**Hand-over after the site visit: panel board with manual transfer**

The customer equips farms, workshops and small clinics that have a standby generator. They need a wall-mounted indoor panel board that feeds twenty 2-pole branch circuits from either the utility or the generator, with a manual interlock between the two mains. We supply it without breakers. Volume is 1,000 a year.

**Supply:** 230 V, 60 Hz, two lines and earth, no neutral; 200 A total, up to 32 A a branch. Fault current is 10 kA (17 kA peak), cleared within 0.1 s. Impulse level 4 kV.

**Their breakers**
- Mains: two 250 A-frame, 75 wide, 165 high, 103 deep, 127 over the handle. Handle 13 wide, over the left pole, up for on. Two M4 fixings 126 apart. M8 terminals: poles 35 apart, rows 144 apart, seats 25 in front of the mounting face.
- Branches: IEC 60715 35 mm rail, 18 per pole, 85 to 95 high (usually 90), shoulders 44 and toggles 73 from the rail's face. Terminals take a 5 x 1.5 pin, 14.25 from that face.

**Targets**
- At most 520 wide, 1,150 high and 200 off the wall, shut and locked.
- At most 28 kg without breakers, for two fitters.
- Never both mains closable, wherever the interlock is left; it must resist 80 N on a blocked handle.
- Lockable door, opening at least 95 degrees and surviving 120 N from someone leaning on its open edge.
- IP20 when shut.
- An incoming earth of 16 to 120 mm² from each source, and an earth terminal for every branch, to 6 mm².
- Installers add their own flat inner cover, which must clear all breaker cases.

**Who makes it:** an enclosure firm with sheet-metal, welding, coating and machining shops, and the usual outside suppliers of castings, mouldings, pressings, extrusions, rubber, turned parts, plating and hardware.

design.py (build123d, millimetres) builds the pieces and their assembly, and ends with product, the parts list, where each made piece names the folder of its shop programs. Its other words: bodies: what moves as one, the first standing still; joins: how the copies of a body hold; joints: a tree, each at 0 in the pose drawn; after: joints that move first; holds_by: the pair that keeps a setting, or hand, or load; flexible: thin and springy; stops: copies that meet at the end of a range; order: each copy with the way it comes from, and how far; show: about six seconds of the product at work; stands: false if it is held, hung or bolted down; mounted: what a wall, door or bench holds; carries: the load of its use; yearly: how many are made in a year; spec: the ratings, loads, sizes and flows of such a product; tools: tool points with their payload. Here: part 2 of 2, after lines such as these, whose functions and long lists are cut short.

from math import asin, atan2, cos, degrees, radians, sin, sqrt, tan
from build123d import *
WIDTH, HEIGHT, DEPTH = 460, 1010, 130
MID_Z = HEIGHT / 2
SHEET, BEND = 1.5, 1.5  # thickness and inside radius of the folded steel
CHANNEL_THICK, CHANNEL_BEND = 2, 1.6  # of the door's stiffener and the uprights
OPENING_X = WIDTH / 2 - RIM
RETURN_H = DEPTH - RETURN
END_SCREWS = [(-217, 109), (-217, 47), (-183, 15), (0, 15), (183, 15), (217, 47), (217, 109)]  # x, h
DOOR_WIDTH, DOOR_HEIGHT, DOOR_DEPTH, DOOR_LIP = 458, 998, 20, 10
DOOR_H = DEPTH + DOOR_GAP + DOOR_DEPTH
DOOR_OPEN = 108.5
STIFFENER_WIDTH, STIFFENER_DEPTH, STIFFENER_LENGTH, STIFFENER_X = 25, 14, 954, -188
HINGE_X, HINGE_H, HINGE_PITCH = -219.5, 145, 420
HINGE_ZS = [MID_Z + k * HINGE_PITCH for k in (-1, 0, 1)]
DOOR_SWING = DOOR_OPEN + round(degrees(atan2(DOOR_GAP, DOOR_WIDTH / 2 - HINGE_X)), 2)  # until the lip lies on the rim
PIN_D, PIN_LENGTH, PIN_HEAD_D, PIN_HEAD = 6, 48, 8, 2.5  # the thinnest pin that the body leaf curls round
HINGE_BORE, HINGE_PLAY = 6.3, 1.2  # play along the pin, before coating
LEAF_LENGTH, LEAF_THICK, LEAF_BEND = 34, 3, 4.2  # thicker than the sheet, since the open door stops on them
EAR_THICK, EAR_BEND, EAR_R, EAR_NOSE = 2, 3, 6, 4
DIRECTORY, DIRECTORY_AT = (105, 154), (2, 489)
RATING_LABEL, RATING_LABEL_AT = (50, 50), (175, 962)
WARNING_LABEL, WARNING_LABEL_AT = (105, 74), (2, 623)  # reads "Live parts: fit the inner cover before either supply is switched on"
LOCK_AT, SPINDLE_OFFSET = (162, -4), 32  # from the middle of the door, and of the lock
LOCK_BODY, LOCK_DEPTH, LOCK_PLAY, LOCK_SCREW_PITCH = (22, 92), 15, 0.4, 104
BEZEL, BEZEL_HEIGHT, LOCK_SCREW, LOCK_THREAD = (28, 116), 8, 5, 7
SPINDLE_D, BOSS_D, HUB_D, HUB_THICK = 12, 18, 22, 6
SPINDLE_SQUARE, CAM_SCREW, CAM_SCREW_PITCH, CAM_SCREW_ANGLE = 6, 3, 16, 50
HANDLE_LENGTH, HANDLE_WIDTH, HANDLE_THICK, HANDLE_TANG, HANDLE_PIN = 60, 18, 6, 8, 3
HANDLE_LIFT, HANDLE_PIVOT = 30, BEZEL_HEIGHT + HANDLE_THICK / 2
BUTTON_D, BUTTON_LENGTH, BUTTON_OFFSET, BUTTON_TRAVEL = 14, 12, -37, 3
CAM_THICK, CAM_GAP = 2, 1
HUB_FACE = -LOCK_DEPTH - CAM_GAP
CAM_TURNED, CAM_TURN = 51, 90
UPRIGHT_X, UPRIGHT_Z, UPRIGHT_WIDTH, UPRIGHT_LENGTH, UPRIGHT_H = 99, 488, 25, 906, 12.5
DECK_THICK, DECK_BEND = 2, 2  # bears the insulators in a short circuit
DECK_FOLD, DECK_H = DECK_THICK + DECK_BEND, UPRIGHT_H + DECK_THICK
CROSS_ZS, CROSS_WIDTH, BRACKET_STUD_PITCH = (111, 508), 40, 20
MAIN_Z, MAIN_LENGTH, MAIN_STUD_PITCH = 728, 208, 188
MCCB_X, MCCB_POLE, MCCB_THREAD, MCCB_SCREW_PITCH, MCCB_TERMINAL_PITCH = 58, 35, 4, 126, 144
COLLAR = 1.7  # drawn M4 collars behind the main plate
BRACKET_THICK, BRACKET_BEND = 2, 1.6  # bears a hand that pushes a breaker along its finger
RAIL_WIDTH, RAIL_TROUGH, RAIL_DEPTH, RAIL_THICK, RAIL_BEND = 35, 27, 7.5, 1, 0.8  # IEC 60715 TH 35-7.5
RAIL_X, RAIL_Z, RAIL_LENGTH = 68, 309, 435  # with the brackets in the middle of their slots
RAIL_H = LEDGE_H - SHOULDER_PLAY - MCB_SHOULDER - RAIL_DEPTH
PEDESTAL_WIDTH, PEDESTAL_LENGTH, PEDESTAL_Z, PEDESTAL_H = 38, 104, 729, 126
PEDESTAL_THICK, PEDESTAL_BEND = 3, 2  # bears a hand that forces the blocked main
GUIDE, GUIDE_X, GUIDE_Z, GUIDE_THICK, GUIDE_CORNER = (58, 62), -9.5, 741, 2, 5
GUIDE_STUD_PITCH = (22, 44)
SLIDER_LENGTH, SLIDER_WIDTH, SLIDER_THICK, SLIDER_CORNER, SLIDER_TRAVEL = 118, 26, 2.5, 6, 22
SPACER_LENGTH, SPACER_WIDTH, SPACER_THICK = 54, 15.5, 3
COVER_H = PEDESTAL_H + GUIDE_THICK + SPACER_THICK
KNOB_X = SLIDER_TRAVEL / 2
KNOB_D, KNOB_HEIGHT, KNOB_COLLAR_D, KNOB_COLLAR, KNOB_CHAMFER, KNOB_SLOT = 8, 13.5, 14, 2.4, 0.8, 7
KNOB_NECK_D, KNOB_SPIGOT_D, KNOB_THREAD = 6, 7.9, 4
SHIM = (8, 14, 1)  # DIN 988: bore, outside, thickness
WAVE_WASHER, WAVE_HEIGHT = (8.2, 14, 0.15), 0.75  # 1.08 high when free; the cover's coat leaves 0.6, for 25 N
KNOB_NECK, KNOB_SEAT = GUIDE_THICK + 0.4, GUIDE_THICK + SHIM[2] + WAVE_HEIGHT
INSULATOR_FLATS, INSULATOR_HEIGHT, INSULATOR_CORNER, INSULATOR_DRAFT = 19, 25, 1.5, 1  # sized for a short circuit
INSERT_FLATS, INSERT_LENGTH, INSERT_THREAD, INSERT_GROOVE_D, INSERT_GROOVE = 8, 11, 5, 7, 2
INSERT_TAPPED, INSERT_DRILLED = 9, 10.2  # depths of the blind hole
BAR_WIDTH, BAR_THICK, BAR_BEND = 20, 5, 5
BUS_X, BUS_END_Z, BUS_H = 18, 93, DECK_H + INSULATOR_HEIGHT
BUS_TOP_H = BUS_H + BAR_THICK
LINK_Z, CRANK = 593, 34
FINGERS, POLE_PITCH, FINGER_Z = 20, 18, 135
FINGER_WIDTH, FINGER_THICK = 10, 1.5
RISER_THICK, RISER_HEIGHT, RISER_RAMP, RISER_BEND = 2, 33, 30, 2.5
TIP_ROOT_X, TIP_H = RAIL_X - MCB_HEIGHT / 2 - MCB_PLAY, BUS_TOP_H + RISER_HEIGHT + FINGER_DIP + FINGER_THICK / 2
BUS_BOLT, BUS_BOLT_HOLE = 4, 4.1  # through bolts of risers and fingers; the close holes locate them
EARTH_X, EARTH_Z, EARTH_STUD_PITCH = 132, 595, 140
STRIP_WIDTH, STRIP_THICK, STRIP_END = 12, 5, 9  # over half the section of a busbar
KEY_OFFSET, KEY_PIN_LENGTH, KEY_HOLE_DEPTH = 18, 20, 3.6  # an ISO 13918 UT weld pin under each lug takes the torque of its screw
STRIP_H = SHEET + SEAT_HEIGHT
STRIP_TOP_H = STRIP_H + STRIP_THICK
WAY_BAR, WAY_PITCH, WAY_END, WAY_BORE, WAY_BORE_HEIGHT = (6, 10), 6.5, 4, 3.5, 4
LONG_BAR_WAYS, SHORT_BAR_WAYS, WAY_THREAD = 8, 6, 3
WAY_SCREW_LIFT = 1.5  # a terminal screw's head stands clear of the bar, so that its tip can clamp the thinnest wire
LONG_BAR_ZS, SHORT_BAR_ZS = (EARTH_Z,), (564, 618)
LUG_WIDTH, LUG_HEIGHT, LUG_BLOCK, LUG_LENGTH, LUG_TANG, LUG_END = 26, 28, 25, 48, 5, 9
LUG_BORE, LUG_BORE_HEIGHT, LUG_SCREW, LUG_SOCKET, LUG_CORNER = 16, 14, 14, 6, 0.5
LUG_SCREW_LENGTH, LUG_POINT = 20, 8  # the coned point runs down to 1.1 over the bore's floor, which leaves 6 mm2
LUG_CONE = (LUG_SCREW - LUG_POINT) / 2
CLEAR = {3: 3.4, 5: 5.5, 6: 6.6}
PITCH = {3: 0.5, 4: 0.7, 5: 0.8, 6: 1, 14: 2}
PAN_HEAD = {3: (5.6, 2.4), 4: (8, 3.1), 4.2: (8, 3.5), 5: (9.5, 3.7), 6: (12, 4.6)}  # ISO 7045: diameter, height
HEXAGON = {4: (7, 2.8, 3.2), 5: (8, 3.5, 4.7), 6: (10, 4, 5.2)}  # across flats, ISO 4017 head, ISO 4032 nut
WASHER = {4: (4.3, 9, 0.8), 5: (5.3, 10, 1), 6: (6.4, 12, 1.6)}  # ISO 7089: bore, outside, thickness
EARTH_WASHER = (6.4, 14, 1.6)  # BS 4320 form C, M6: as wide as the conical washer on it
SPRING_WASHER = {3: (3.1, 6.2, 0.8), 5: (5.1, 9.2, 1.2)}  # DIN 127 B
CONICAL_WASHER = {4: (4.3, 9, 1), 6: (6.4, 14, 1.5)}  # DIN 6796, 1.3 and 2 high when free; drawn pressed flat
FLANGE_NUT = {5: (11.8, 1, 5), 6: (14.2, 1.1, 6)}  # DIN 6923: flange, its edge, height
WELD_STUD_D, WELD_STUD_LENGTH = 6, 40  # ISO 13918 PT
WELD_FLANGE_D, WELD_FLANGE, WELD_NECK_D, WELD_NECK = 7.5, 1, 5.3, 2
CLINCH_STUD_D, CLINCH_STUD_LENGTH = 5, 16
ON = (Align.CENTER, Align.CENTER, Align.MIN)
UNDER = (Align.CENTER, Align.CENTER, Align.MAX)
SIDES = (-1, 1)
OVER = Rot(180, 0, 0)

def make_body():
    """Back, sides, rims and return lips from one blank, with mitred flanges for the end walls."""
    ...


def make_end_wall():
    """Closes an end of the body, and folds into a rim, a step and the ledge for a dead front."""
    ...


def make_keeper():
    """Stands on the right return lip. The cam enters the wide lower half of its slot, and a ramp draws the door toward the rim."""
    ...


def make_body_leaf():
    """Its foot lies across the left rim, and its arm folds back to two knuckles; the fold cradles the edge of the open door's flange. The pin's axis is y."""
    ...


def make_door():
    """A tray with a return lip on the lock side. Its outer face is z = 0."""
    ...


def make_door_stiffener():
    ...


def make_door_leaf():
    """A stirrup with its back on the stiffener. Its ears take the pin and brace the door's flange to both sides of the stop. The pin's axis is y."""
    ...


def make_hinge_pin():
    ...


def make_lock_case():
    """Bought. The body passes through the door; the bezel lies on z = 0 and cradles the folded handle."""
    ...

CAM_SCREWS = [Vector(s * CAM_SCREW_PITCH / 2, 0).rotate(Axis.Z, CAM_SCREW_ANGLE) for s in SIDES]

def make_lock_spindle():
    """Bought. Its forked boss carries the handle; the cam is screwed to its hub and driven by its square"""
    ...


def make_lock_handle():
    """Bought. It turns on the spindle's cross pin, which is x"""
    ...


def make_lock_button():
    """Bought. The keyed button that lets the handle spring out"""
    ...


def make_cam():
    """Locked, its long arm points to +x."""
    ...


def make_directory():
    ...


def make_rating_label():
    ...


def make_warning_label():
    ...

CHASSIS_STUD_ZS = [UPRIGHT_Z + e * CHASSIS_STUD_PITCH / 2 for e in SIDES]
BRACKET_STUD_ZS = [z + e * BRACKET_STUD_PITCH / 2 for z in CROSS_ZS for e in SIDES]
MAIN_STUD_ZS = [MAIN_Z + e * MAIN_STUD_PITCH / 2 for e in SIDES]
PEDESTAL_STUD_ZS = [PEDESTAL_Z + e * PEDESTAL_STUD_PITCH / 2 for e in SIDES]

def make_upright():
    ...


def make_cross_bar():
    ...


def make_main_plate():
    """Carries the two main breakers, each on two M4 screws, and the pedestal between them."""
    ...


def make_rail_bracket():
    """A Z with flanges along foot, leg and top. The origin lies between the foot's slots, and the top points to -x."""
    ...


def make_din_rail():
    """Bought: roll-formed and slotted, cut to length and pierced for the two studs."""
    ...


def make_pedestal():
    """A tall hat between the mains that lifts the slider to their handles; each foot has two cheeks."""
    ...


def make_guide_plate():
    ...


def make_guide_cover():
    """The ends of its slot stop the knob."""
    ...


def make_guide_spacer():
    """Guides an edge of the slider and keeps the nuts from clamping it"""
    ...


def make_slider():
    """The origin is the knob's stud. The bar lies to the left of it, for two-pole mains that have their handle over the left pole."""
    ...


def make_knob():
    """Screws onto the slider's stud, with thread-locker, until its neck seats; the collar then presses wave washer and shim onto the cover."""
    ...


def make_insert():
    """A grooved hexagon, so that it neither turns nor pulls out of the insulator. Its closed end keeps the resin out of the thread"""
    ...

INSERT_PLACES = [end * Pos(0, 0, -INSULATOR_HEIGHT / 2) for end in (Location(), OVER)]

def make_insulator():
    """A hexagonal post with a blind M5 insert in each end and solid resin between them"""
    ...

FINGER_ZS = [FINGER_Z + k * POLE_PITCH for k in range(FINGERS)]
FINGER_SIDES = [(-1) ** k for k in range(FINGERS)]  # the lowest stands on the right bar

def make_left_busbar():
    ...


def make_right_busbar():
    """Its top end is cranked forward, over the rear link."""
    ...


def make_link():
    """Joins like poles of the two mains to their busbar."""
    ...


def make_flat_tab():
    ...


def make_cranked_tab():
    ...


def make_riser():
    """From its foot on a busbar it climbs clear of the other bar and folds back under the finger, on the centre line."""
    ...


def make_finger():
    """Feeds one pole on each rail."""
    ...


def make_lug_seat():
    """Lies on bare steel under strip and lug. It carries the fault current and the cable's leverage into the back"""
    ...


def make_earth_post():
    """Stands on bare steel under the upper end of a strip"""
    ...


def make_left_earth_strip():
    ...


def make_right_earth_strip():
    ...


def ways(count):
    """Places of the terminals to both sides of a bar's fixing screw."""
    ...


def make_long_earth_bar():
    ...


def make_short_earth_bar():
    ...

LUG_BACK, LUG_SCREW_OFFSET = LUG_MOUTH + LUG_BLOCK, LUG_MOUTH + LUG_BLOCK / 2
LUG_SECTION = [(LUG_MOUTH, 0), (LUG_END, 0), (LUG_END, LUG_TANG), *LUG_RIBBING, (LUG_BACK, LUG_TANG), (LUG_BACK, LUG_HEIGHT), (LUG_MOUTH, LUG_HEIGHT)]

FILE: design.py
def make_lug():
    """Set-screw lug for an incoming earth of 16 to 120 mm2. The origin is under the hole in its ribbed tang."""
    with BuildPart() as lug:
        with BuildSketch(Plane.YZ) as section:
            Polygon(*LUG_SECTION, align=None)
            fillet(section.vertices(), LUG_CORNER)
        extrude(amount=LUG_WIDTH / 2, both=True)
        Hole(CLEAR[6] / 2)
        with Locations((0, -KEY_OFFSET)):
            Cylinder(CLEAR[6] / 2, KEY_HOLE_DEPTH, align=ON, mode=Mode.SUBTRACT)
        with Locations((0, LUG_SCREW_OFFSET, LUG_BORE_HEIGHT)):
            Cylinder(LUG_BORE / 2, LUG_BLOCK, rotation=(90, 0, 0), mode=Mode.SUBTRACT)
            Cylinder(LUG_SCREW / 2, LUG_HEIGHT, align=ON, mode=Mode.SUBTRACT)
    return lug.part


# ---- Standard parts

def make_pan_screw(d, length, pointed=False):
    across, height = PAN_HEAD[d]
    with BuildPart() as screw:
        Cylinder(across / 2, height, align=ON)
        fillet(screw.edges().sort_by(Axis.Z)[-1], 0.55 * height)
        with BuildSketch(Plane.XY.offset(height)):  # cross recess
            Rectangle(0.5 * across, 0.2 * d)
            Rectangle(0.2 * d, 0.5 * across)
        extrude(amount=-0.6 * height, mode=Mode.SUBTRACT)
        tip_r, tip = (0.1 * d, 0.8 * d) if pointed else (0.38 * d, 0.12 * d)
        with BuildSketch(Plane.XZ):
            Polygon((0, 0), (0, -length), (tip_r, -length), (d / 2, tip - length), (d / 2, 0), align=None)
        revolve(axis=Axis.Z)
    return screw.part


def hexagon(flats, height):
    """A hexagon on z = 0 with its corners turned off."""
    with BuildPart() as blank:
        Cylinder(0.6 * flats, height, align=ON)
        chamfer(blank.edges().filter_by(GeomType.CIRCLE), 0.09 * flats)
        with BuildSketch():
            RegularPolygon(flats / 2, 6, major_radius=False)
        extrude(amount=height, mode=Mode.INTERSECT)
    return blank.part


def make_bolt(d, length):
    flats, head, _ = HEXAGON[d]
    with BuildPart() as bolt:
        add(hexagon(flats, head))
        Cylinder(d / 2, length, align=UNDER)
        chamfer(bolt.edges().sort_by(Axis.Z)[0], 0.1 * d)
    return bolt.part


def make_nut(d):
    flats, _, height = HEXAGON[d]
    with BuildPart() as nut:
        add(hexagon(flats, height))
        Hole(d / 2)
    return nut.part


def make_flange_nut(d):
    across, edge, height = FLANGE_NUT[d]
    flats = HEXAGON[d][0]
    with BuildPart() as nut:  # the teeth under the flange are left off
        with BuildSketch(Plane.XZ):
            Polygon((0, 0), (across / 2, 0), (across / 2, edge), (0, edge + 0.22 * across), align=None)
        revolve(axis=Axis.Z)
        add(hexagon(flats, height))
        Hole(d / 2)
    return nut.part


def make_washer(bore, outside, thick, split=False):
    with BuildPart() as washer:
        with BuildSketch():
            Circle(outside / 2)
            Circle(bore / 2, mode=Mode.SUBTRACT)
            if split:
                Rectangle(outside, 0.3, align=(Align.MIN, Align.CENTER), mode=Mode.SUBTRACT)
        extrude(amount=thick)
    return washer.part


def make_wave_washer():
    """Three waves, at its working height."""
    bore, outside, thick = WAVE_WASHER
    wave, turns = (WAVE_HEIGHT - thick) / 2, [radians(a) for a in range(0, 360, 10)]
    rims = [Edge.make_spline([(d / 2 * cos(a), d / 2 * sin(a), wave + wave * cos(3 * a)) for a in turns], periodic=True) for d in (bore, outside)]
    with BuildPart() as washer:
        extrude(Face.make_surface_from_curves(*rims), amount=thick, dir=(0, 0, 1))
    return washer.part


def make_weld_stud():
    with BuildPart() as stud:
        Cylinder(WELD_FLANGE_D / 2, WELD_FLANGE, align=ON)
        chamfer(stud.edges().group_by(Axis.Z)[-1], WELD_FLANGE / 4)
        Cylinder(WELD_NECK_D / 2, WELD_NECK, align=ON)
        with Locations((0, 0, WELD_NECK)):
            Cylinder(WELD_STUD_D / 2, WELD_STUD_LENGTH - WELD_NECK, align=ON)
        chamfer(stud.edges().sort_by(Axis.Z)[-1], 0.1 * WELD_STUD_D)
    return stud.part


def make_weld_pin():
    with BuildPart() as pin:
        Cylinder(WELD_FLANGE_D / 2, WELD_FLANGE, align=ON)
        chamfer(pin.edges().group_by(Axis.Z)[-1], WELD_FLANGE / 4)
        Cylinder(WELD_STUD_D / 2, KEY_PIN_LENGTH, align=ON)
        chamfer(pin.edges().sort_by(Axis.Z)[-1], WELD_FLANGE / 4)
    return pin.part


def make_clinch_stud(d):
    with BuildPart() as stud:  # the ribbed head, which lies flush in the sheet, is left off
        Cylinder(d / 2, CLINCH_STUD_LENGTH, align=ON)
        chamfer(stud.edges().sort_by(Axis.Z)[-1], 0.12 * d)
    return stud.part


def make_lug_screw():
    with BuildPart() as screw:
        Cylinder(LUG_SCREW / 2, LUG_SCREW_LENGTH, align=UNDER)
        chamfer(screw.edges().sort_by(Axis.Z)[-1], 0.6)
        chamfer(screw.edges().sort_by(Axis.Z)[0], LUG_CONE)
        with BuildSketch():
            RegularPolygon(LUG_SOCKET / 2, 6, major_radius=False)
        extrude(amount=-LUG_SOCKET, mode=Mode.SUBTRACT)
    return screw.part


# ---- Places

UNDERSIDE = PAN_HEAD[4.2][1]  # the heads of the bottom screws are the lowest points


def at(x, z, h, turn=0):
    """A place in the cabinet as it hangs on the wall; turn is about the way out of the back."""
    return Pos(x, -h, UNDERSIDE + z) * Rot(90, 0, 0) * Rot(0, 0, turn)


def point(place):
    return [round(v, 3) for v in place.position]


def way(place, *along):
    """A direction of a placed piece, in the product's frame."""
    return [round(v, 6) for v in (place * Pos(*along)).position - place.position]


def stacked(seats, d, layers):
    """On each seat: the flat washer (0 layers below it), the spring washer (1), the nut or head (2)."""
    return [seat * Pos(0, 0, sum((WASHER[d][2], SPRING_WASHER[d][2])[:layers])) for seat in seats]


HINGE = Pos(at(HINGE_X, MID_Z, HINGE_H).position)
SWUNG = HINGE * Rot(0, 0, -DOOR_OPEN) * HINGE.inverse()
DOOR = SWUNG * at(0, MID_Z, DOOR_H)
LOCK = DOOR * Pos(*LOCK_AT)
SPINDLE = LOCK * Pos(0, SPINDLE_OFFSET, 0) * Rot(0, 0, -CAM_TURNED)
HANDLE = SPINDLE * Pos(0, 0, HANDLE_PIVOT) * Rot(-HANDLE_LIFT, 0, 0)
BUTTON = LOCK * Pos(0, BUTTON_OFFSET, BEZEL_HEIGHT + HANDLE_THICK + BUTTON_TRAVEL)
CAM = SPINDLE * Pos(0, 0, HUB_FACE - CAM_THICK)
CAM_SEATS = [CAM * Pos(screw) * OVER for screw in CAM_SCREWS]
LOCK_SEATS = [LOCK * Pos(0, e * LOCK_SCREW_PITCH / 2, -SHEET) * OVER for e in SIDES]
ENDS = [at(0, 0, 0), at(0, HEIGHT, 0, 180)]
KNOB = at(KNOB_X, GUIDE_Z, COVER_H)

CHASSIS_STUDS = [(s * UPRIGHT_X, z) for s in SIDES for z in CHASSIS_STUD_ZS]
EARTH_STUDS = [(s * EARTH_X, EARTH_Z + e * EARTH_STUD_PITCH / 2) for e in SIDES for s in SIDES]
LUGS = [at(x, z, STRIP_TOP_H) for x, z in EARTH_STUDS[:2]]
EARTH_SEATS = [lug * Pos(0, 0, LUG_TANG) for lug in LUGS] + [at(x, z, STRIP_TOP_H) for x, z in EARTH_STUDS[2:]]
LONG_BARS = [at(-EARTH_X, z, STRIP_TOP_H) for z in LONG_BAR_ZS]
SHORT_BARS = [at(EARTH_X, z, STRIP_TOP_H) for z in SHORT_BAR_ZS]
WAY_SEATS = [bar * Pos(0, y, WAY_BAR[1] + WAY_SCREW_LIFT) for bars, count in ((LONG_BARS, LONG_BAR_WAYS), (SHORT_BARS, SHORT_BAR_WAYS))
             for bar in bars for y in ways(count)]

BRACKETS = [(s, z) for s in SIDES for z in CROSS_ZS]
# Each clinch stud: the copy that it is pressed into, its place, and the grip under its nut
CLINCH_STUDS = [
    *[(f"Upright-{n}", at(s * UPRIGHT_X, z, UPRIGHT_H - CHANNEL_THICK), CHANNEL_THICK + DECK_THICK + (BRACKET_THICK if z in BRACKET_STUD_ZS else 0))
      for n, s in enumerate(SIDES, 1) for z in BRACKET_STUD_ZS + MAIN_STUD_ZS],
    *[(f"Rail bracket-{n}", at(s * RAIL_X, z, RAIL_H - BRACKET_THICK), BRACKET_THICK + RAIL_THICK) for n, (s, z) in enumerate(BRACKETS, 1)],
    *[("Main plate-1", at(0, z, UPRIGHT_H), DECK_THICK + PEDESTAL_THICK) for z in PEDESTAL_STUD_ZS],
    *[("Pedestal-1", at(s * GUIDE_STUD_PITCH[0] / 2, GUIDE_Z + e * GUIDE_STUD_PITCH[1] / 2, PEDESTAL_H - PEDESTAL_THICK),
       PEDESTAL_THICK + 2 * GUIDE_THICK + SPACER_THICK) for s in SIDES for e in SIDES],
]

POSTS = [at(s * BUS_X, z, DECK_H + INSULATOR_HEIGHT / 2, 90) for s in SIDES for z in CROSS_ZS]
POST_FOOT_SEATS = [post * Pos(0, 0, -INSULATOR_HEIGHT / 2 - DECK_THICK) * OVER for post in POSTS]
POST_HEAD_SEATS = [post * Pos(0, 0, INSULATOR_HEIGHT / 2 + BAR_THICK) for post in POSTS]
FLAT_TAB_XS = [s * MCCB_X - MCCB_POLE / 2 for s in SIDES]
CRANKED_TAB_XS = [s * MCCB_X + MCCB_POLE / 2 for s in SIDES]
LINK_SEATS = [*[at(x, LINK_Z, BUS_TOP_H) for x in (*FLAT_TAB_XS, -BUS_X)],
              *[at(x, LINK_Z, BUS_TOP_H + CRANK + BAR_THICK) for x in (*CRANKED_TAB_XS, BUS_X)]]
RISERS = [at(0, z, BUS_TOP_H, 90 - 90 * s) for z, s in zip(FINGER_ZS, FINGER_SIDES)]
RISER_SEATS = [riser * Pos(BUS_X, 0, RISER_THICK) for riser in RISERS]
FINGER_SEATS = [riser * Pos(0, 0, RISER_HEIGHT + FINGER_THICK) for riser in RISERS]
# Behind each joint a washer keeps the bolt's head from sinking into the copper
LINK_BACKS = [seat * Pos(0, 0, -2 * BAR_THICK) * OVER for seat in LINK_SEATS]
RISER_BACKS = [seat * Pos(0, 0, -RISER_THICK - BAR_THICK) * OVER for seat in RISER_SEATS]
FINGER_BACKS = [seat * Pos(0, 0, -FINGER_THICK - RISER_THICK) * OVER for seat in FINGER_SEATS]
SPRUNG_SEATS = LINK_SEATS + [seat * Pos(0, 0, EARTH_WASHER[2]) for seat in EARTH_SEATS]

if __name__ == "__main__":
    end_wall, body_leaf, door_leaf, hinge_pin = make_end_wall(), make_body_leaf(), make_door_leaf(), make_hinge_pin()
    upright, cross_bar, rail_bracket, din_rail = make_upright(), make_cross_bar(), make_rail_bracket(), make_din_rail()
    guide_spacer, insulator, insert = make_guide_spacer(), make_insulator(), make_insert()
    link, flat_tab, cranked_tab, riser, finger = make_link(), make_flat_tab(), make_cranked_tab(), make_riser(), make_finger()
    short_earth_bar, lug, lug_screw = make_short_earth_bar(), make_lug(), make_lug_screw()
    lug_seat, earth_post = make_lug_seat(), make_earth_post()
    weld_stud, weld_pin, clinch_stud = make_weld_stud(), make_weld_pin(), make_clinch_stud(CLINCH_STUD_D)
    end_screw, lock_screw, cam_screw = make_pan_screw(4.2, 13, pointed=True), make_pan_screw(LOCK_SCREW, 10), make_pan_screw(CAM_SCREW, 8)
    post_screw, busbar_screw = make_pan_screw(5, 12), make_pan_screw(5, 14)
    way_screw, earth_bar_screw = make_pan_screw(WAY_THREAD, 8), make_pan_screw(WAY_THREAD, 16)
    link_bolt, riser_bolt, finger_bolt = make_bolt(6, 20), make_bolt(BUS_BOLT, 16), make_bolt(BUS_BOLT, 12)
    earth_washer = make_washer(*EARTH_WASHER)
    washer = {d: make_washer(*size) for d, size in WASHER.items()}
    spring_washer = {d: make_washer(*size, split=True) for d, size in SPRING_WASHER.items()}
    conical_washer = {d: make_washer(*size) for d, size in CONICAL_WASHER.items()}
    nut = {d: make_nut(d) for d in (4, 6)}
    flange_nut = {d: make_flange_nut(d) for d in FLANGE_NUT}

    assembly = Compound(children=[
        at(0, MID_Z, 0) * make_body(),  # Body-1
        *[end * end_wall for end in ENDS],  # End wall
        *[end * Pos(x, 0, h) * Rot(90, 0, 0) * end_screw for end in ENDS for x, h in END_SCREWS],  # End screw
        at(OPENING_X, MID_Z, RETURN_H) * Rot(0, -90, 0) * make_keeper(),  # Keeper-1
        *[at(HINGE_X, z, HINGE_H) * body_leaf for z in HINGE_ZS],  # Body leaf
        *[at(x, z, SHEET) * weld_stud for x, z in CHASSIS_STUDS + EARTH_STUDS],  # Weld stud
        *[at(x, z - KEY_OFFSET, SHEET) * weld_pin for x, z in EARTH_STUDS[:2]],  # Weld pin

        DOOR * make_door(),  # Door-1
        DOOR * Pos(STIFFENER_X, 0, -SHEET) * OVER * make_door_stiffener(),  # Door stiffener-1
        *[SWUNG * at(HINGE_X, z - HINGE_PLAY / 2, HINGE_H) * door_leaf for z in HINGE_ZS],  # Door leaf
        *[at(HINGE_X, z + LEAF_LENGTH / 2 + EAR_THICK, HINGE_H) * Rot(-90, 0, 0) * hinge_pin for z in HINGE_ZS],  # Hinge pin
        LOCK * make_lock_case(),  # Lock case-1
        SPINDLE * make_lock_spindle(),  # Lock spindle-1
        HANDLE * make_lock_handle(),  # Lock handle-1
        BUTTON * make_lock_button(),  # Lock button-1
        *[place * lock_screw for place in stacked(LOCK_SEATS, LOCK_SCREW, 2)],  # Lock screw
        CAM * make_cam(),  # Cam-1
        *[seat * spring_washer[CAM_SCREW] for seat in CAM_SEATS],  # Spring washer M3
        *[seat * Pos(0, 0, SPRING_WASHER[CAM_SCREW][2]) * cam_screw for seat in CAM_SEATS],  # Cam screw
        SWUNG * at(*DIRECTORY_AT, DOOR_H - SHEET) * OVER * make_directory(),  # Directory-1
        SWUNG * at(*RATING_LABEL_AT, DOOR_H - SHEET) * OVER * make_rating_label(),  # Rating label-1
        SWUNG * at(*WARNING_LABEL_AT, DOOR_H - SHEET) * OVER * make_warning_label(),  # Warning label-1

        *[at(s * UPRIGHT_X, UPRIGHT_Z, SHEET) * upright for s in SIDES],  # Upright
        *[at(0, z, UPRIGHT_H) * cross_bar for z in CROSS_ZS],  # Cross bar
        at(0, MAIN_Z, UPRIGHT_H) * make_main_plate(),  # Main plate-1
        *[at(s * UPRIGHT_X, z, DECK_H, 90 - 90 * s) * rail_bracket for s, z in BRACKETS],  # Rail bracket
        *[at(s * RAIL_X, RAIL_Z, RAIL_H) * din_rail for s in SIDES],  # DIN rail
        *[place * clinch_stud for _, place, _ in CLINCH_STUDS],  # Clinch stud
        *[place * Pos(0, 0, grip) * flange_nut[5] for _, place, grip in CLINCH_STUDS],  # Flange nut M5
        *[at(x, z, UPRIGHT_H - CHANNEL_THICK) * OVER * flange_nut[6] for x, z in CHASSIS_STUDS],  # Flange nut M6
        *[at(x, z, UPRIGHT_H) * flange_nut[6] for x, z in CHASSIS_STUDS],  # Flange nut M6

        at(0, PEDESTAL_Z, DECK_H) * make_pedestal(),  # Pedestal-1
        at(0, GUIDE_Z, PEDESTAL_H) * make_guide_plate(),  # Guide plate-1
        *[at(0, GUIDE_Z, COVER_H - SPACER_THICK / 2) * side * Pos(0, GUIDE_STUD_PITCH[1] / 2) * guide_spacer for side in (OVER, Location())],  # Guide spacer
        at(0, GUIDE_Z, COVER_H) * make_guide_cover(),  # Guide cover-1
        KNOB * Pos(0, 0, -SLIDER_THICK) * make_slider(),  # Slider-1
        KNOB * Pos(0, 0, -SLIDER_THICK) * make_clinch_stud(KNOB_THREAD),  # Knob stud-1
        KNOB * Pos(0, 0, GUIDE_THICK) * make_washer(*SHIM),  # Shim-1
        KNOB * Pos(0, 0, KNOB_SEAT - WAVE_HEIGHT) * make_wave_washer(),  # Wave washer-1
        KNOB * make_knob(),  # Knob-1

        *[post * insulator for post in POSTS],  # Insulator
        *[post * place * insert for post in POSTS for place in INSERT_PLACES],  # Insert
        *[place * post_screw for place in stacked(POST_FOOT_SEATS, 5, 2)],  # Insulator screw
        *[place * busbar_screw for place in stacked(POST_HEAD_SEATS, 5, 2)],  # Busbar screw
        *[place * washer[5] for place in POST_FOOT_SEATS + POST_HEAD_SEATS + LOCK_SEATS],  # Washer M5
        *[place * spring_washer[5] for place in stacked(POST_FOOT_SEATS + POST_HEAD_SEATS + LOCK_SEATS, 5, 1)],  # Spring washer M5
        at(-BUS_X, LINK_Z, BUS_H) * make_left_busbar(),  # Left busbar-1
        at(BUS_X, LINK_Z, BUS_H) * make_right_busbar(),  # Right busbar-1
        at(-MCCB_POLE / 2, LINK_Z, BUS_H - BAR_THICK, 180) * link,  # Link-1
        at(MCCB_POLE / 2, LINK_Z, BUS_TOP_H + CRANK) * link,  # Link-2
        *[at(x, LINK_Z, BUS_H) * flat_tab for x in FLAT_TAB_XS],  # Flat tab
        *[at(x, LINK_Z, BUS_H) * cranked_tab for x in CRANKED_TAB_XS],  # Cranked tab
        *[place * Pos(0, 0, WASHER[6][2]) * link_bolt for place in LINK_BACKS],  # Link bolt
        *[place * washer[6] for place in LINK_BACKS],  # Washer M6
        *[seat * conical_washer[6] for seat in SPRUNG_SEATS],  # Conical washer M6
        *[seat * Pos(0, 0, CONICAL_WASHER[6][2]) * nut[6] for seat in SPRUNG_SEATS],  # Nut M6
        *[place * riser for place in RISERS],  # Riser
        *[place * Pos(0, 0, RISER_HEIGHT) * finger for place in RISERS],  # Finger
        *[place * Pos(0, 0, WASHER[BUS_BOLT][2]) * riser_bolt for place in RISER_BACKS],  # Riser bolt
        *[place * Pos(0, 0, WASHER[BUS_BOLT][2]) * finger_bolt for place in FINGER_BACKS],  # Finger bolt
        *[place * washer[BUS_BOLT] for place in RISER_BACKS + FINGER_BACKS],  # Washer M4
        *[seat * conical_washer[4] for seat in RISER_SEATS + FINGER_SEATS],  # Conical washer M4
        *[seat * Pos(0, 0, CONICAL_WASHER[4][2]) * nut[4] for seat in RISER_SEATS + FINGER_SEATS],  # Nut M4

        *[at(x, z - KEY_OFFSET / 2, SHEET) * lug_seat for x, z in EARTH_STUDS[:2]],  # Lug seat
        *[at(x, z, SHEET) * earth_post for x, z in EARTH_STUDS[2:]],  # Earth post
        at(-EARTH_X, EARTH_Z, STRIP_H) * make_left_earth_strip(),  # Left earth strip-1
        at(EARTH_X, EARTH_Z, STRIP_H) * make_right_earth_strip(),  # Right earth strip-1
        LONG_BARS[0] * make_long_earth_bar(),  # Long earth bar-1
        *[place * short_earth_bar for place in SHORT_BARS],  # Short earth bar
        *[place * Pos(0, 0, WAY_BAR[1]) * spring_washer[WAY_THREAD] for place in LONG_BARS + SHORT_BARS],  # Spring washer M3
        *[place * Pos(0, 0, WAY_BAR[1] + SPRING_WASHER[WAY_THREAD][2]) * earth_bar_screw for place in LONG_BARS + SHORT_BARS],  # Earth bar screw
        *[place * way_screw for place in WAY_SEATS],  # Terminal screw
        *[place * lug for place in LUGS],  # Lug
        *[place * Pos(0, LUG_SCREW_OFFSET, LUG_HEIGHT) * lug_screw for place in LUGS],  # Lug screw
        *[seat * earth_washer for seat in EARTH_SEATS],  # Earth washer
    ])


# ---- Product

GREY, ZINC, YELLOW_ZINC = "#dadad4 paint", "zinc steel", "#bdb27a yellow zinc plated steel"
LOCK_UNIT = "lift-and-turn panel lock 116 x 28, keyed push button, sprung handle"
FRONT, BACK, LEFT, RIGHT, ABOVE, BELOW = [0, -1, 0], [0, 1, 0], [-1, 0, 0], [1, 0, 0], [0, 0, 1], [0, 0, -1]
OUTSIDE, INSIDE = way(DOOR, 0, 0, 1), way(DOOR, 0, 0, -1)
DOOR_WAY_IN = way(Rot(0, 0, -12), -1, 0, 0)  # the open door's flange passes between the knuckles and the feet


def made(material, finish, *names, **more):
    return {name: {"folder": name.lower().replace(" ", "_"), "material": material, "finish": finish, **more} for name in names}


def thread(d, start, end, x=0, y=0, male=False):
    return {"male": male, "d": d, "pitch": PITCH[d], "from": [x, y, start], "to": [x, y, end]}


def lock_part(grams, *threads):
    return {"bought": LOCK_UNIT, "material": "zinc die-cast", "finish": "chrome", "grams": grams, "threads": list(threads)}


def copies(name, last, first=1, step=1):
    return [f"{name}-{n}" for n in range(first, last + 1, step)]


def on_studs(name, *sheets):
    """The clinch studs of those copies, or the nuts on them."""
    return [f"{name}-{n}" for n, (sheet, _, _) in enumerate(CLINCH_STUDS, 1) if sheet in sheets]


def put(what, side=FRONT, travel=160):
    return {"put": [what] if isinstance(what, str) else what, "from": side, "travel": travel}


def washers(d, last, first=1, side=FRONT):
    return [put(copies(f"{kind} M{d}", last, first), side) for kind in ("Washer", "Spring washer")]


def nuts(d, last, first=1):
    return [put(copies(f"{kind} M{d}", last, first)) for kind in ("Conical washer", "Nut")]


def bolts(name, d, numbers, *path, after=0):
    """Those bolts with the washers under their heads, whose numbers lie so many after theirs. Each washer goes in on its bolt; here it goes first"""
    return [{"put": [f"{kind}-{n + skip}" for n in numbers], "path": list(path)} for kind, skip in ((f"Washer M{d}", after), (name, 0))]


def riser_nuts(side):
    """They go in under the fingers from that side, where a spanner holds them while the bolts are tightened from behind."""
    numbers = [n for n, s in enumerate(FINGER_SIDES, 1) if s == side]
    return [{"put": [f"{kind} M{BUS_BOLT}-{n}" for n in numbers], "path": [[0, -12, 0], [side * 26, 0, 0], [0, -100, 0]]} for kind in ("Conical washer", "Nut")]


def group(name, first, *steps):
    return {"group": name, "steps": [{"put": [first]}, *steps]}


STUDDED = list(dict.fromkeys(sheet for sheet, _, _ in CLINCH_STUDS))
POLES = range(1, FINGERS + 1)

LEAN_FORCE = 150  # N, of a person who leans on the edge of the open door
HANDLE_FORCE = 100  # N, of a hand that tries to close the blocked main
BLOCKED_HANDLE = at(MCCB_X - MCCB_POLE / 2, GUIDE_Z - SLIDER_WIDTH / 2, COVER_H - SLIDER_THICK / 2)
FAULT_KA, FAULT_PEAK = 10, 1.7
FAULT_FORCE = round(0.2 * (FAULT_PEAK * FAULT_KA) ** 2 * (CROSS_ZS[1] - CROSS_ZS[0]) / (2 * BUS_X))  # N, parts the bars between their posts

# The board is built without breakers, dead front or wires: both lines are bolted copper throughout.
# The installer cuts the cable entries in the end walls, and fits the breakers and a dead front on the ledges; without one, the open door bares live copper.
# From the back: branch breakers' shoulders 117, mains' cases 117.5, ledges 120, mains' handles 141.5, knob 144.5, inside of the shut door 150.
# Supplies: the utility at the left main or a generator at the right, 230 V, 60 Hz, 200 A; the slider spans more than the gap between their handles.
# Line 1: flat tabs, Link-1, left busbar, even risers and fingers. Line 2: cranked tabs, Link-2, right busbar, odd ones. A tip takes a branch of 32 A at most.
# Earth: each source has a lug, a strip and its bars; seats and posts join both strips through the back.
# Seats, posts and lugs are tinned, and all their contact faces are bedded in joint compound, which seals the bare steel and copper under them.
# Torques: M4 bus bolts (class 8.8) 2.5 N m, for 3.1 kN; M6 link bolts (8.8) 8 N m; insulators' screws 2.5 N m.
# The earth nuts take 4 N m, for 3.3 kN: half of what the weld studs bear, and a third of their conical washers' travel.
# Serrated nuts bond the chassis and the rails, and tapping screws the end walls.
# The powder is masked on the studs, under the lug seats and earth posts, round the chassis' holes, under the heads of the end screws and in the hinge bores.
# The door carries nothing electric and has no earth lead: only its plated hinge pins bond it.
product = {
    "name": "Panel board with manual transfer interlock",
    "yearly": 1000,
    "pieces": {
        **made("steel DC01", GREY, "Body", "End wall", "Keeper", "Door", "Door stiffener", "Upright",
               "Pedestal", "Guide plate", "Guide spacer", "Guide cover", "Slider"),

        **made("structural steel S355", GREY, "Body leaf", "Door leaf"),  # the cold-forming grade S355MC
        **made("mild steel S235", GREY, "Cross bar", "Rail bracket"),
        **made("mild steel S235", GREY, "Main plate",
               threads=[thread(MCCB_THREAD, DECK_THICK, -COLLAR, s * MCCB_X, e * MCCB_SCREW_PITCH / 2) for s in SIDES for e in SIDES]),
        **made("mild steel S235", ZINC, "Cam"),
        **made("mild steel S235", "tin", "Lug seat"),
        **made("free-cutting steel 11SMnPb30", ZINC, "Hinge pin"),
        **made("free-cutting steel 11SMnPb30", "tin", "Earth post"),
        **made("PET", "white plastic", "Directory", "Rating label"),
        **made("PET", "#f4c20d plastic", "Warning label"),
        **made("brass C360", "brass", "Knob", threads=[thread(KNOB_THREAD, 0, KNOB_HEIGHT)]),
        **made("BMC", "#a3172f plastic", "Insulator"),
        **made("brass C360", "brass", "Insert", threads=[thread(INSERT_THREAD, 0, INSERT_TAPPED)]),
        **made("copper ETP", "copper", "Left busbar", "Right busbar", "Link", "Flat tab", "Cranked tab", "Riser", "Finger"),  # half hard
        **made("copper ETP", "copper", "Left earth strip", threads=[thread(WAY_THREAD, STRIP_THICK, 0, y=z - EARTH_Z) for z in LONG_BAR_ZS]),
        **made("copper ETP", "copper", "Right earth strip", threads=[thread(WAY_THREAD, STRIP_THICK, 0, y=z - EARTH_Z) for z in SHORT_BAR_ZS]),
        **made("brass C360", "brass", "Long earth bar", threads=[thread(WAY_THREAD, WAY_BAR[1], WAY_BORE_HEIGHT, y=y) for y in ways(LONG_BAR_WAYS)]),
        **made("brass C360", "brass", "Short earth bar", threads=[thread(WAY_THREAD, WAY_BAR[1], WAY_BORE_HEIGHT, y=y) for y in ways(SHORT_BAR_WAYS)]),
        **made("aluminium 6101-T6", "tin", "Lug", threads=[thread(LUG_SCREW, LUG_HEIGHT, LUG_BORE_HEIGHT, y=LUG_SCREW_OFFSET)]),
        "DIN rail": {"bought": f"DIN rail TH 35-7.5, slotted, IEC 60715, {RAIL_LENGTH} long", "material": "steel DC01", "finish": YELLOW_ZINC, "grams": 147},
        "Lock case": lock_part(140, *[thread(LOCK_SCREW, 0, LOCK_THREAD, y=e * LOCK_SCREW_PITCH / 2) for e in SIDES]),
        "Lock spindle": lock_part(35, *[thread(CAM_SCREW, HUB_FACE, HUB_FACE + HUB_THICK, screw.X, screw.Y) for screw in CAM_SCREWS]),
        "Lock handle": lock_part(35),
        "Lock button": lock_part(11),
        "End screw": {"bought": "TAPPING 4.2x13"},
        "Clinch stud": {"bought": "STUD M5x16"},
        "Weld stud": {"bought": f"weld stud M6 x {WELD_STUD_LENGTH}, ISO 13918 PT, steel 4.8, copper plated", "material": "mild steel S235", "finish": "steel",
                      "grams": 7.2, "threads": [thread(WELD_STUD_D, WELD_NECK, WELD_STUD_LENGTH, male=True)]},  # cold-headed class 4.8 with a copper flash
        "Weld pin": {"bought": f"unthreaded weld pin {WELD_STUD_D} x {KEY_PIN_LENGTH}, ISO 13918 UT, steel 4.8, copper plated", "material": "mild steel S235",
                     "finish": "steel", "grams": 4.6},
        "Lock screw": {"bought": "ISO7045 M5x10"},
        "Cam screw": {"bought": "ISO7045 M3x8"},
        "Insulator screw": {"bought": "ISO7045 M5x12"},
        "Busbar screw": {"bought": "ISO7045 M5x14", "finish": YELLOW_ZINC},
        "Earth bar screw": {"bought": "ISO7045 M3x16", "finish": YELLOW_ZINC},
        "Terminal screw": {"bought": "ISO7045 M3x8"},
        "Lug screw": {"bought": f"socket set screw for cable lugs M{LUG_SCREW} x {LUG_SCREW_LENGTH}, flat point {LUG_POINT}", "material": "steel, class 45H",
                      "finish": ZINC, "grams": 17, "threads": [thread(LUG_SCREW, 0, LUG_CONE - LUG_SCREW_LENGTH, male=True)]},
        "Link bolt": {"bought": "ISO4017 M6x20"},
        "Riser bolt": {"bought": "ISO4017 M4x16"},
        "Finger bolt": {"bought": "ISO4017 M4x12"},
        "Knob stud": {"bought": "STUD M4x16"},
        "Shim": {"bought": "shim ring 8 x 14 x 1, steel, DIN 988", "material": "steel strip, cold rolled", "finish": "steel", "grams": 0.81},
        "Wave washer": {"bought": "wave spring washer 8 x 14 x 0.15, for 8 mm shaft, 25 N", "material": "spring steel", "finish": "bright steel",
                        "grams": 0.12, "flexible": True},
        **{f"Nut M{d}": {"bought": f"ISO4032 M{d}"} for d in (4, 6)},
        **{f"Washer M{d}": {"bought": f"ISO7089 M{d}"} for d in WASHER},
        "Earth washer": {"bought": "flat washer M6, 14 x 1.6, BS 4320 form C, zinc plated", "material": "mild steel", "finish": ZINC, "grams": 1.53},
        **{f"Spring washer M{d}": {"bought": f"spring lock washer M{d}, DIN 127 B", "material": "spring steel", "finish": ZINC, "grams": grams}
           for d, grams in ((3, 0.11), (5, 0.36))},
        **{f"Conical washer M{d}": {"bought": f"conical spring washer M{d}, DIN 6796", "material": "spring steel", "finish": ZINC, "grams": grams}
           for d, grams in ((4, 0.38), (6, 1.43))},
        **{f"Flange nut M{d}": {"bought": f"serrated flange nut M{d}, class 8, zinc plated, DIN 6923", "material": "steel, class 8", "finish": ZINC,
                                "grams": grams, "threads": [thread(d, 0, FLANGE_NUT[d][2])]} for d, grams in ((5, 2.1), (6, 3.6))},
    },
    "bodies": {
        "cabinet": ["Body-1"],
        "door": ["Door-1", "Door stiffener-1", *copies("Door leaf", 3), *copies("Hinge pin", 3), "Lock case-1", *copies("Lock screw", 2),
                 *copies("Washer M5", 10, 9), *copies("Spring washer M5", 10, 9), "Directory-1", "Rating label-1", "Warning label-1"],
        "latch": ["Lock spindle-1", "Cam-1", *copies("Spring washer M3", 2), *copies("Cam screw", 2)],
        "handle": ["Lock handle-1"],
        "button": ["Lock button-1"],
        "slider": ["Slider-1", "Knob stud-1", "Shim-1", "Wave washer-1", "Knob-1"],
    },
    "joins": [
        ["Body-1", "Keeper-1", "weld"],  # TIG fillets
        *[["Body-1", name, "weld"] for name in copies("Body leaf", 3)],  # TIG round the feet, on the jig's pins and with one rod through all knuckles
        *[["Body-1", name, "weld"] for name in copies("Weld stud", 8) + copies("Weld pin", 2)],  # capacitor discharge
        *[[name, "Door-1", "weld"] for name in ("Door stiffener-1", *copies("Door leaf", 3))],  # TIG: stitches, and the ears along skin and flange, on one rod; beads left off
        *[[name, "Door stiffener-1", "weld"] for name in copies("Door leaf", 3)],  # TIG, along the stirrups' backs
        *[[name, "Door-1", "glue"] for name in ("Directory-1", "Rating label-1", "Warning label-1")],  # self-adhesive
        *[[f"Hinge pin-{n}", f"Door leaf-{n}", "rests"] for n in (1, 2, 3)],
        *[[f"Clinch stud-{n}", sheet, "press"] for n, (sheet, _, _) in enumerate(CLINCH_STUDS, 1)],  # self-clinched: the sheet flows into a groove
        ["Knob stud-1", "Slider-1", "press"],  # self-clinched
        *[[f"Insulator-{(n + 1) // 2}", f"Insert-{n}", "overmould"] for n in range(1, 9)],
    ],
    "joints": [
        {"name": "door", "type": "hinge", "on": "cabinet", "moves": "door", "at": point(HINGE), "axis": ABOVE, "range": [0, DOOR_SWING],
         "holds_by": "hand"},
        {"name": "latch", "type": "hinge", "on": "door", "moves": "latch", "at": point(SPINDLE), "axis": OUTSIDE,
         "range": [CAM_TURNED - CAM_TURN, CAM_TURNED], "holds_by": ["Lock case-1", "Lock spindle-1"]},  # friction; locked, the folded handle in its cradle
        {"name": "handle", "type": "hinge", "on": "latch", "moves": "handle", "at": point(HANDLE), "axis": way(HANDLE, 1, 0, 0),
         "range": [0, HANDLE_LIFT], "after": {"latch": CAM_TURNED}, "holds_by": ["Lock spindle-1", "Lock handle-1"]},  # the lock's spring and catch
        {"name": "button", "type": "slide", "on": "door", "moves": "button", "at": point(BUTTON), "axis": INSIDE, "range": [0, BUTTON_TRAVEL],
         "holds_by": ["Lock case-1", "Lock button-1"]},  # a spring in the lock returns it
        {"name": "interlock", "type": "slide", "on": "cabinet", "moves": "slider", "at": point(KNOB), "axis": RIGHT,
         "range": [-SLIDER_TRAVEL, 0], "holds_by": ["Shim-1", "Guide cover-1"]},  # pressed together by the wave washer
    ],
    "stops": [
        *[{"joint": "door", "at": 0, "between": ["Door-1", leaf]} for leaf in copies("Body leaf", 3)],
        {"joint": "door", "at": DOOR_SWING, "between": ["Door-1", "Body-1"]},
        *[{"joint": "latch", "at": end, "between": ["Lock spindle-1", "Lock case-1"]} for end in (CAM_TURNED - CAM_TURN, CAM_TURNED)],
        *[{"joint": "interlock", "at": end, "between": ["Knob-1", "Guide cover-1"]} for end in (-SLIDER_TRAVEL, 0)],
    ],
    "order": [
        {"put": ["Body-1"]},
        put(copies("Weld stud", 8) + copies("Weld pin", 2)),
        put(["Keeper-1", *copies("Body leaf", 3)]),

        *[group(f"studded {sheet}", sheet, put(on_studs("Clinch stud", sheet), BACK)) for sheet in STUDDED],
        group("studded Slider-1", "Slider-1", put("Knob stud-1", BACK)),
        *[group(f"pole {n}", f"Riser-{n}", *bolts("Finger bolt", BUS_BOLT, [n], [0, 13, 0], [0, 0, POLE_PITCH], after=FINGERS),
                put(f"Finger-{n}"), *nuts(BUS_BOLT, FINGERS + n, FINGERS + n))
          for n in POLES],  # tightened off the bus, against a spanner on the head inside the fold, so that no torque passes down the riser
        *[{"group": f"post {n}", "steps": [{"put": copies("Insert", 2 * n, 2 * n - 1)}, put(f"Insulator-{n}")]}
          for n in range(1, 5)],  # the resin is moulded round the inserts
        group("interlock", "@studded Pedestal-1",
              put("Guide plate-1"), put(copies("Guide spacer", 2)), put("@studded Slider-1"), put("Guide cover-1"),
              put(on_studs("Flange nut M5", "Pedestal-1")), put("Shim-1"), put("Wave washer-1"), put("Knob-1")),
        group("chassis", "@studded Main plate-1",
              put("@studded Upright-1", BACK), put("@studded Upright-2", BACK), put(copies("Cross bar", 2)),
              *[put(f"@studded {bracket}") for bracket in copies("Rail bracket", 4)],
              put(on_studs("Flange nut M5", *copies("Upright", 2))),
              *[put(f"@post {n}") for n in range(1, 5)], *washers(5, 4, side=BACK), put(copies("Insulator screw", 4), BACK),
              put(["Left busbar-1", "Right busbar-1"]), *washers(5, 8, 5), put(copies("Busbar screw", 4)),
              *bolts("Riser bolt", BUS_BOLT, POLES, [0, 17, 0], [0, 0, 3], [0, 90, 0]),  # between the cross bars
              *[put(f"@pole {n}") for n in POLES], *riser_nuts(-1), *riser_nuts(1),  # with a comb gauge on the tips
              put("Link-1", BACK), put(copies("Flat tab", 2)), *bolts("Link bolt", 6, [1, 2, 3], [0, 160, 0]), *nuts(6, 3),
              put(copies("Cranked tab", 2)), put("Link-2"),
              *bolts("Link bolt", 6, [4, 5], [0, 21, 0], [0, 0, -30], [0, 90, 0]),  # between the two links
              *bolts("Link bolt", 6, [6], [0, 21, 0], [-BUS_X, 0, 0], [0, 0, -30], [0, 90, 0]),  # between the two busbars
              *nuts(6, 6, 4),
              put(copies("DIN rail", 2)), put(on_studs("Flange nut M5", *copies("Rail bracket", 4))),
              put("@interlock"), put(on_studs("Flange nut M5", "Main plate-1"))),
        put(copies("Flange nut M6", 4)), put("@chassis"), put(copies("Flange nut M6", 8, 5)),

        group("left earth", "Left earth strip-1", put("Long earth bar-1"), put("Spring washer M3-3"),
              put(["Earth bar screw-1", *copies("Terminal screw", 8)])),
        group("right earth", "Right earth strip-1", put(copies("Short earth bar", 2)), put(copies("Spring washer M3", 5, 4)),
              put([*copies("Earth bar screw", 3, 2), *copies("Terminal screw", 20, 9)])),
        put(copies("Lug seat", 2) + copies("Earth post", 2)), put("@left earth"), put("@right earth"),
        put(copies("Lug", 2)), put(copies("Earth washer", 4)), *nuts(6, 10, 7), put(copies("Lug screw", 2)),

        put("End wall-1", BELOW), put(copies("End screw", 7), BELOW),
        put("End wall-2", ABOVE), put(copies("End screw", 14, 8), ABOVE),

        group("door", "Door-1",
              put(copies("Door leaf", 3), INSIDE), put("Door stiffener-1", INSIDE),
              put(["Lock case-1", "Lock spindle-1", "Lock handle-1", "Lock button-1"], OUTSIDE),
              *washers(5, 10, 9, INSIDE), put(copies("Lock screw", 2), INSIDE),
              put("Cam-1", INSIDE), put(copies("Spring washer M3", 2), INSIDE), put(copies("Cam screw", 2), INSIDE),
              put(["Directory-1", "Rating label-1", "Warning label-1"], INSIDE)),
        put("@door", DOOR_WAY_IN), {"put": copies("Hinge pin", 3), "path": [[0, 0, PIN_LENGTH + 2], way(DOOR, 0, 0, -60), [0, -500, 0]]},
    ],
    "show": [
        {"move": {"interlock": -SLIDER_TRAVEL}, "seconds": 0.8},
        {"move": {"interlock": 0}, "seconds": 0.8},
        {"move": {"door": DOOR_SWING}, "seconds": 1.3},
        {"move": {"latch": CAM_TURNED}, "seconds": 0.5},
        {"move": {"handle": HANDLE_LIFT}, "seconds": 0.4},
        {"move": {"button": BUTTON_TRAVEL}, "seconds": 0.4},
        {"move": {"handle": 0, "button": 0}, "seconds": 0.3},
        {"move": {"latch": 0}, "seconds": 0.5},
        {"move": {"door": 0}, "seconds": 1.3},
    ],
    "stands": False,
    "mounted": ["Body-1"],
    "carries": [{"on": ["Main plate-1"], "newtons": 30}, {"on": copies("DIN rail", 2), "newtons": 50}],  # two mains, twenty branch breakers
    "spec": {
        # The ratings are estimates from the sections and gaps, without a type test; IP20 holds with the door shut.
        "volts": 230, "amps": 200, "hz": 60, "ka": FAULT_KA, "bil_kv": 4, "watts_lost": 20, "cooling": "AN", "ip": 20,
        "grams": 24000,
        "mates": [["DIN rail-1", "DIN rail"], ["DIN rail-2", "DIN rail"],
                  *[["Finger-10", "comb", point(at(s * TIP_ROOT_X, FINGER_ZS[9], TIP_H)), [s, 0, 0]] for s in SIDES],
                  *[[strap, "lug M8"] for strap in copies("Flat tab", 2) + copies("Cranked tab", 2)],
                  *[[stud, "stud M6"] for stud in copies("Weld stud", 8, 7)], ["Main plate-1", f"M{MCCB_THREAD}"]],
        "swap": {"pull": FRONT, "grip": "Body-1", "release": "four wall bolts", "live": False, "tools": True},
        "loads": [
            {"on": "Door-1", "newtons": LEAN_FORCE, "way": OUTSIDE, "at": point(DOOR * Pos(DOOR_WIDTH / 2, 0, -DOOR_DEPTH / 2))},
            {"on": "Slider-1", "newtons": HANDLE_FORCE, "way": ABOVE, "at": point(BLOCKED_HANDLE)},
            {"on": "Left busbar-1", "newtons": FAULT_FORCE, "way": LEFT},
            {"on": "Right busbar-1", "newtons": FAULT_FORCE, "way": RIGHT},
        ],
    },
}
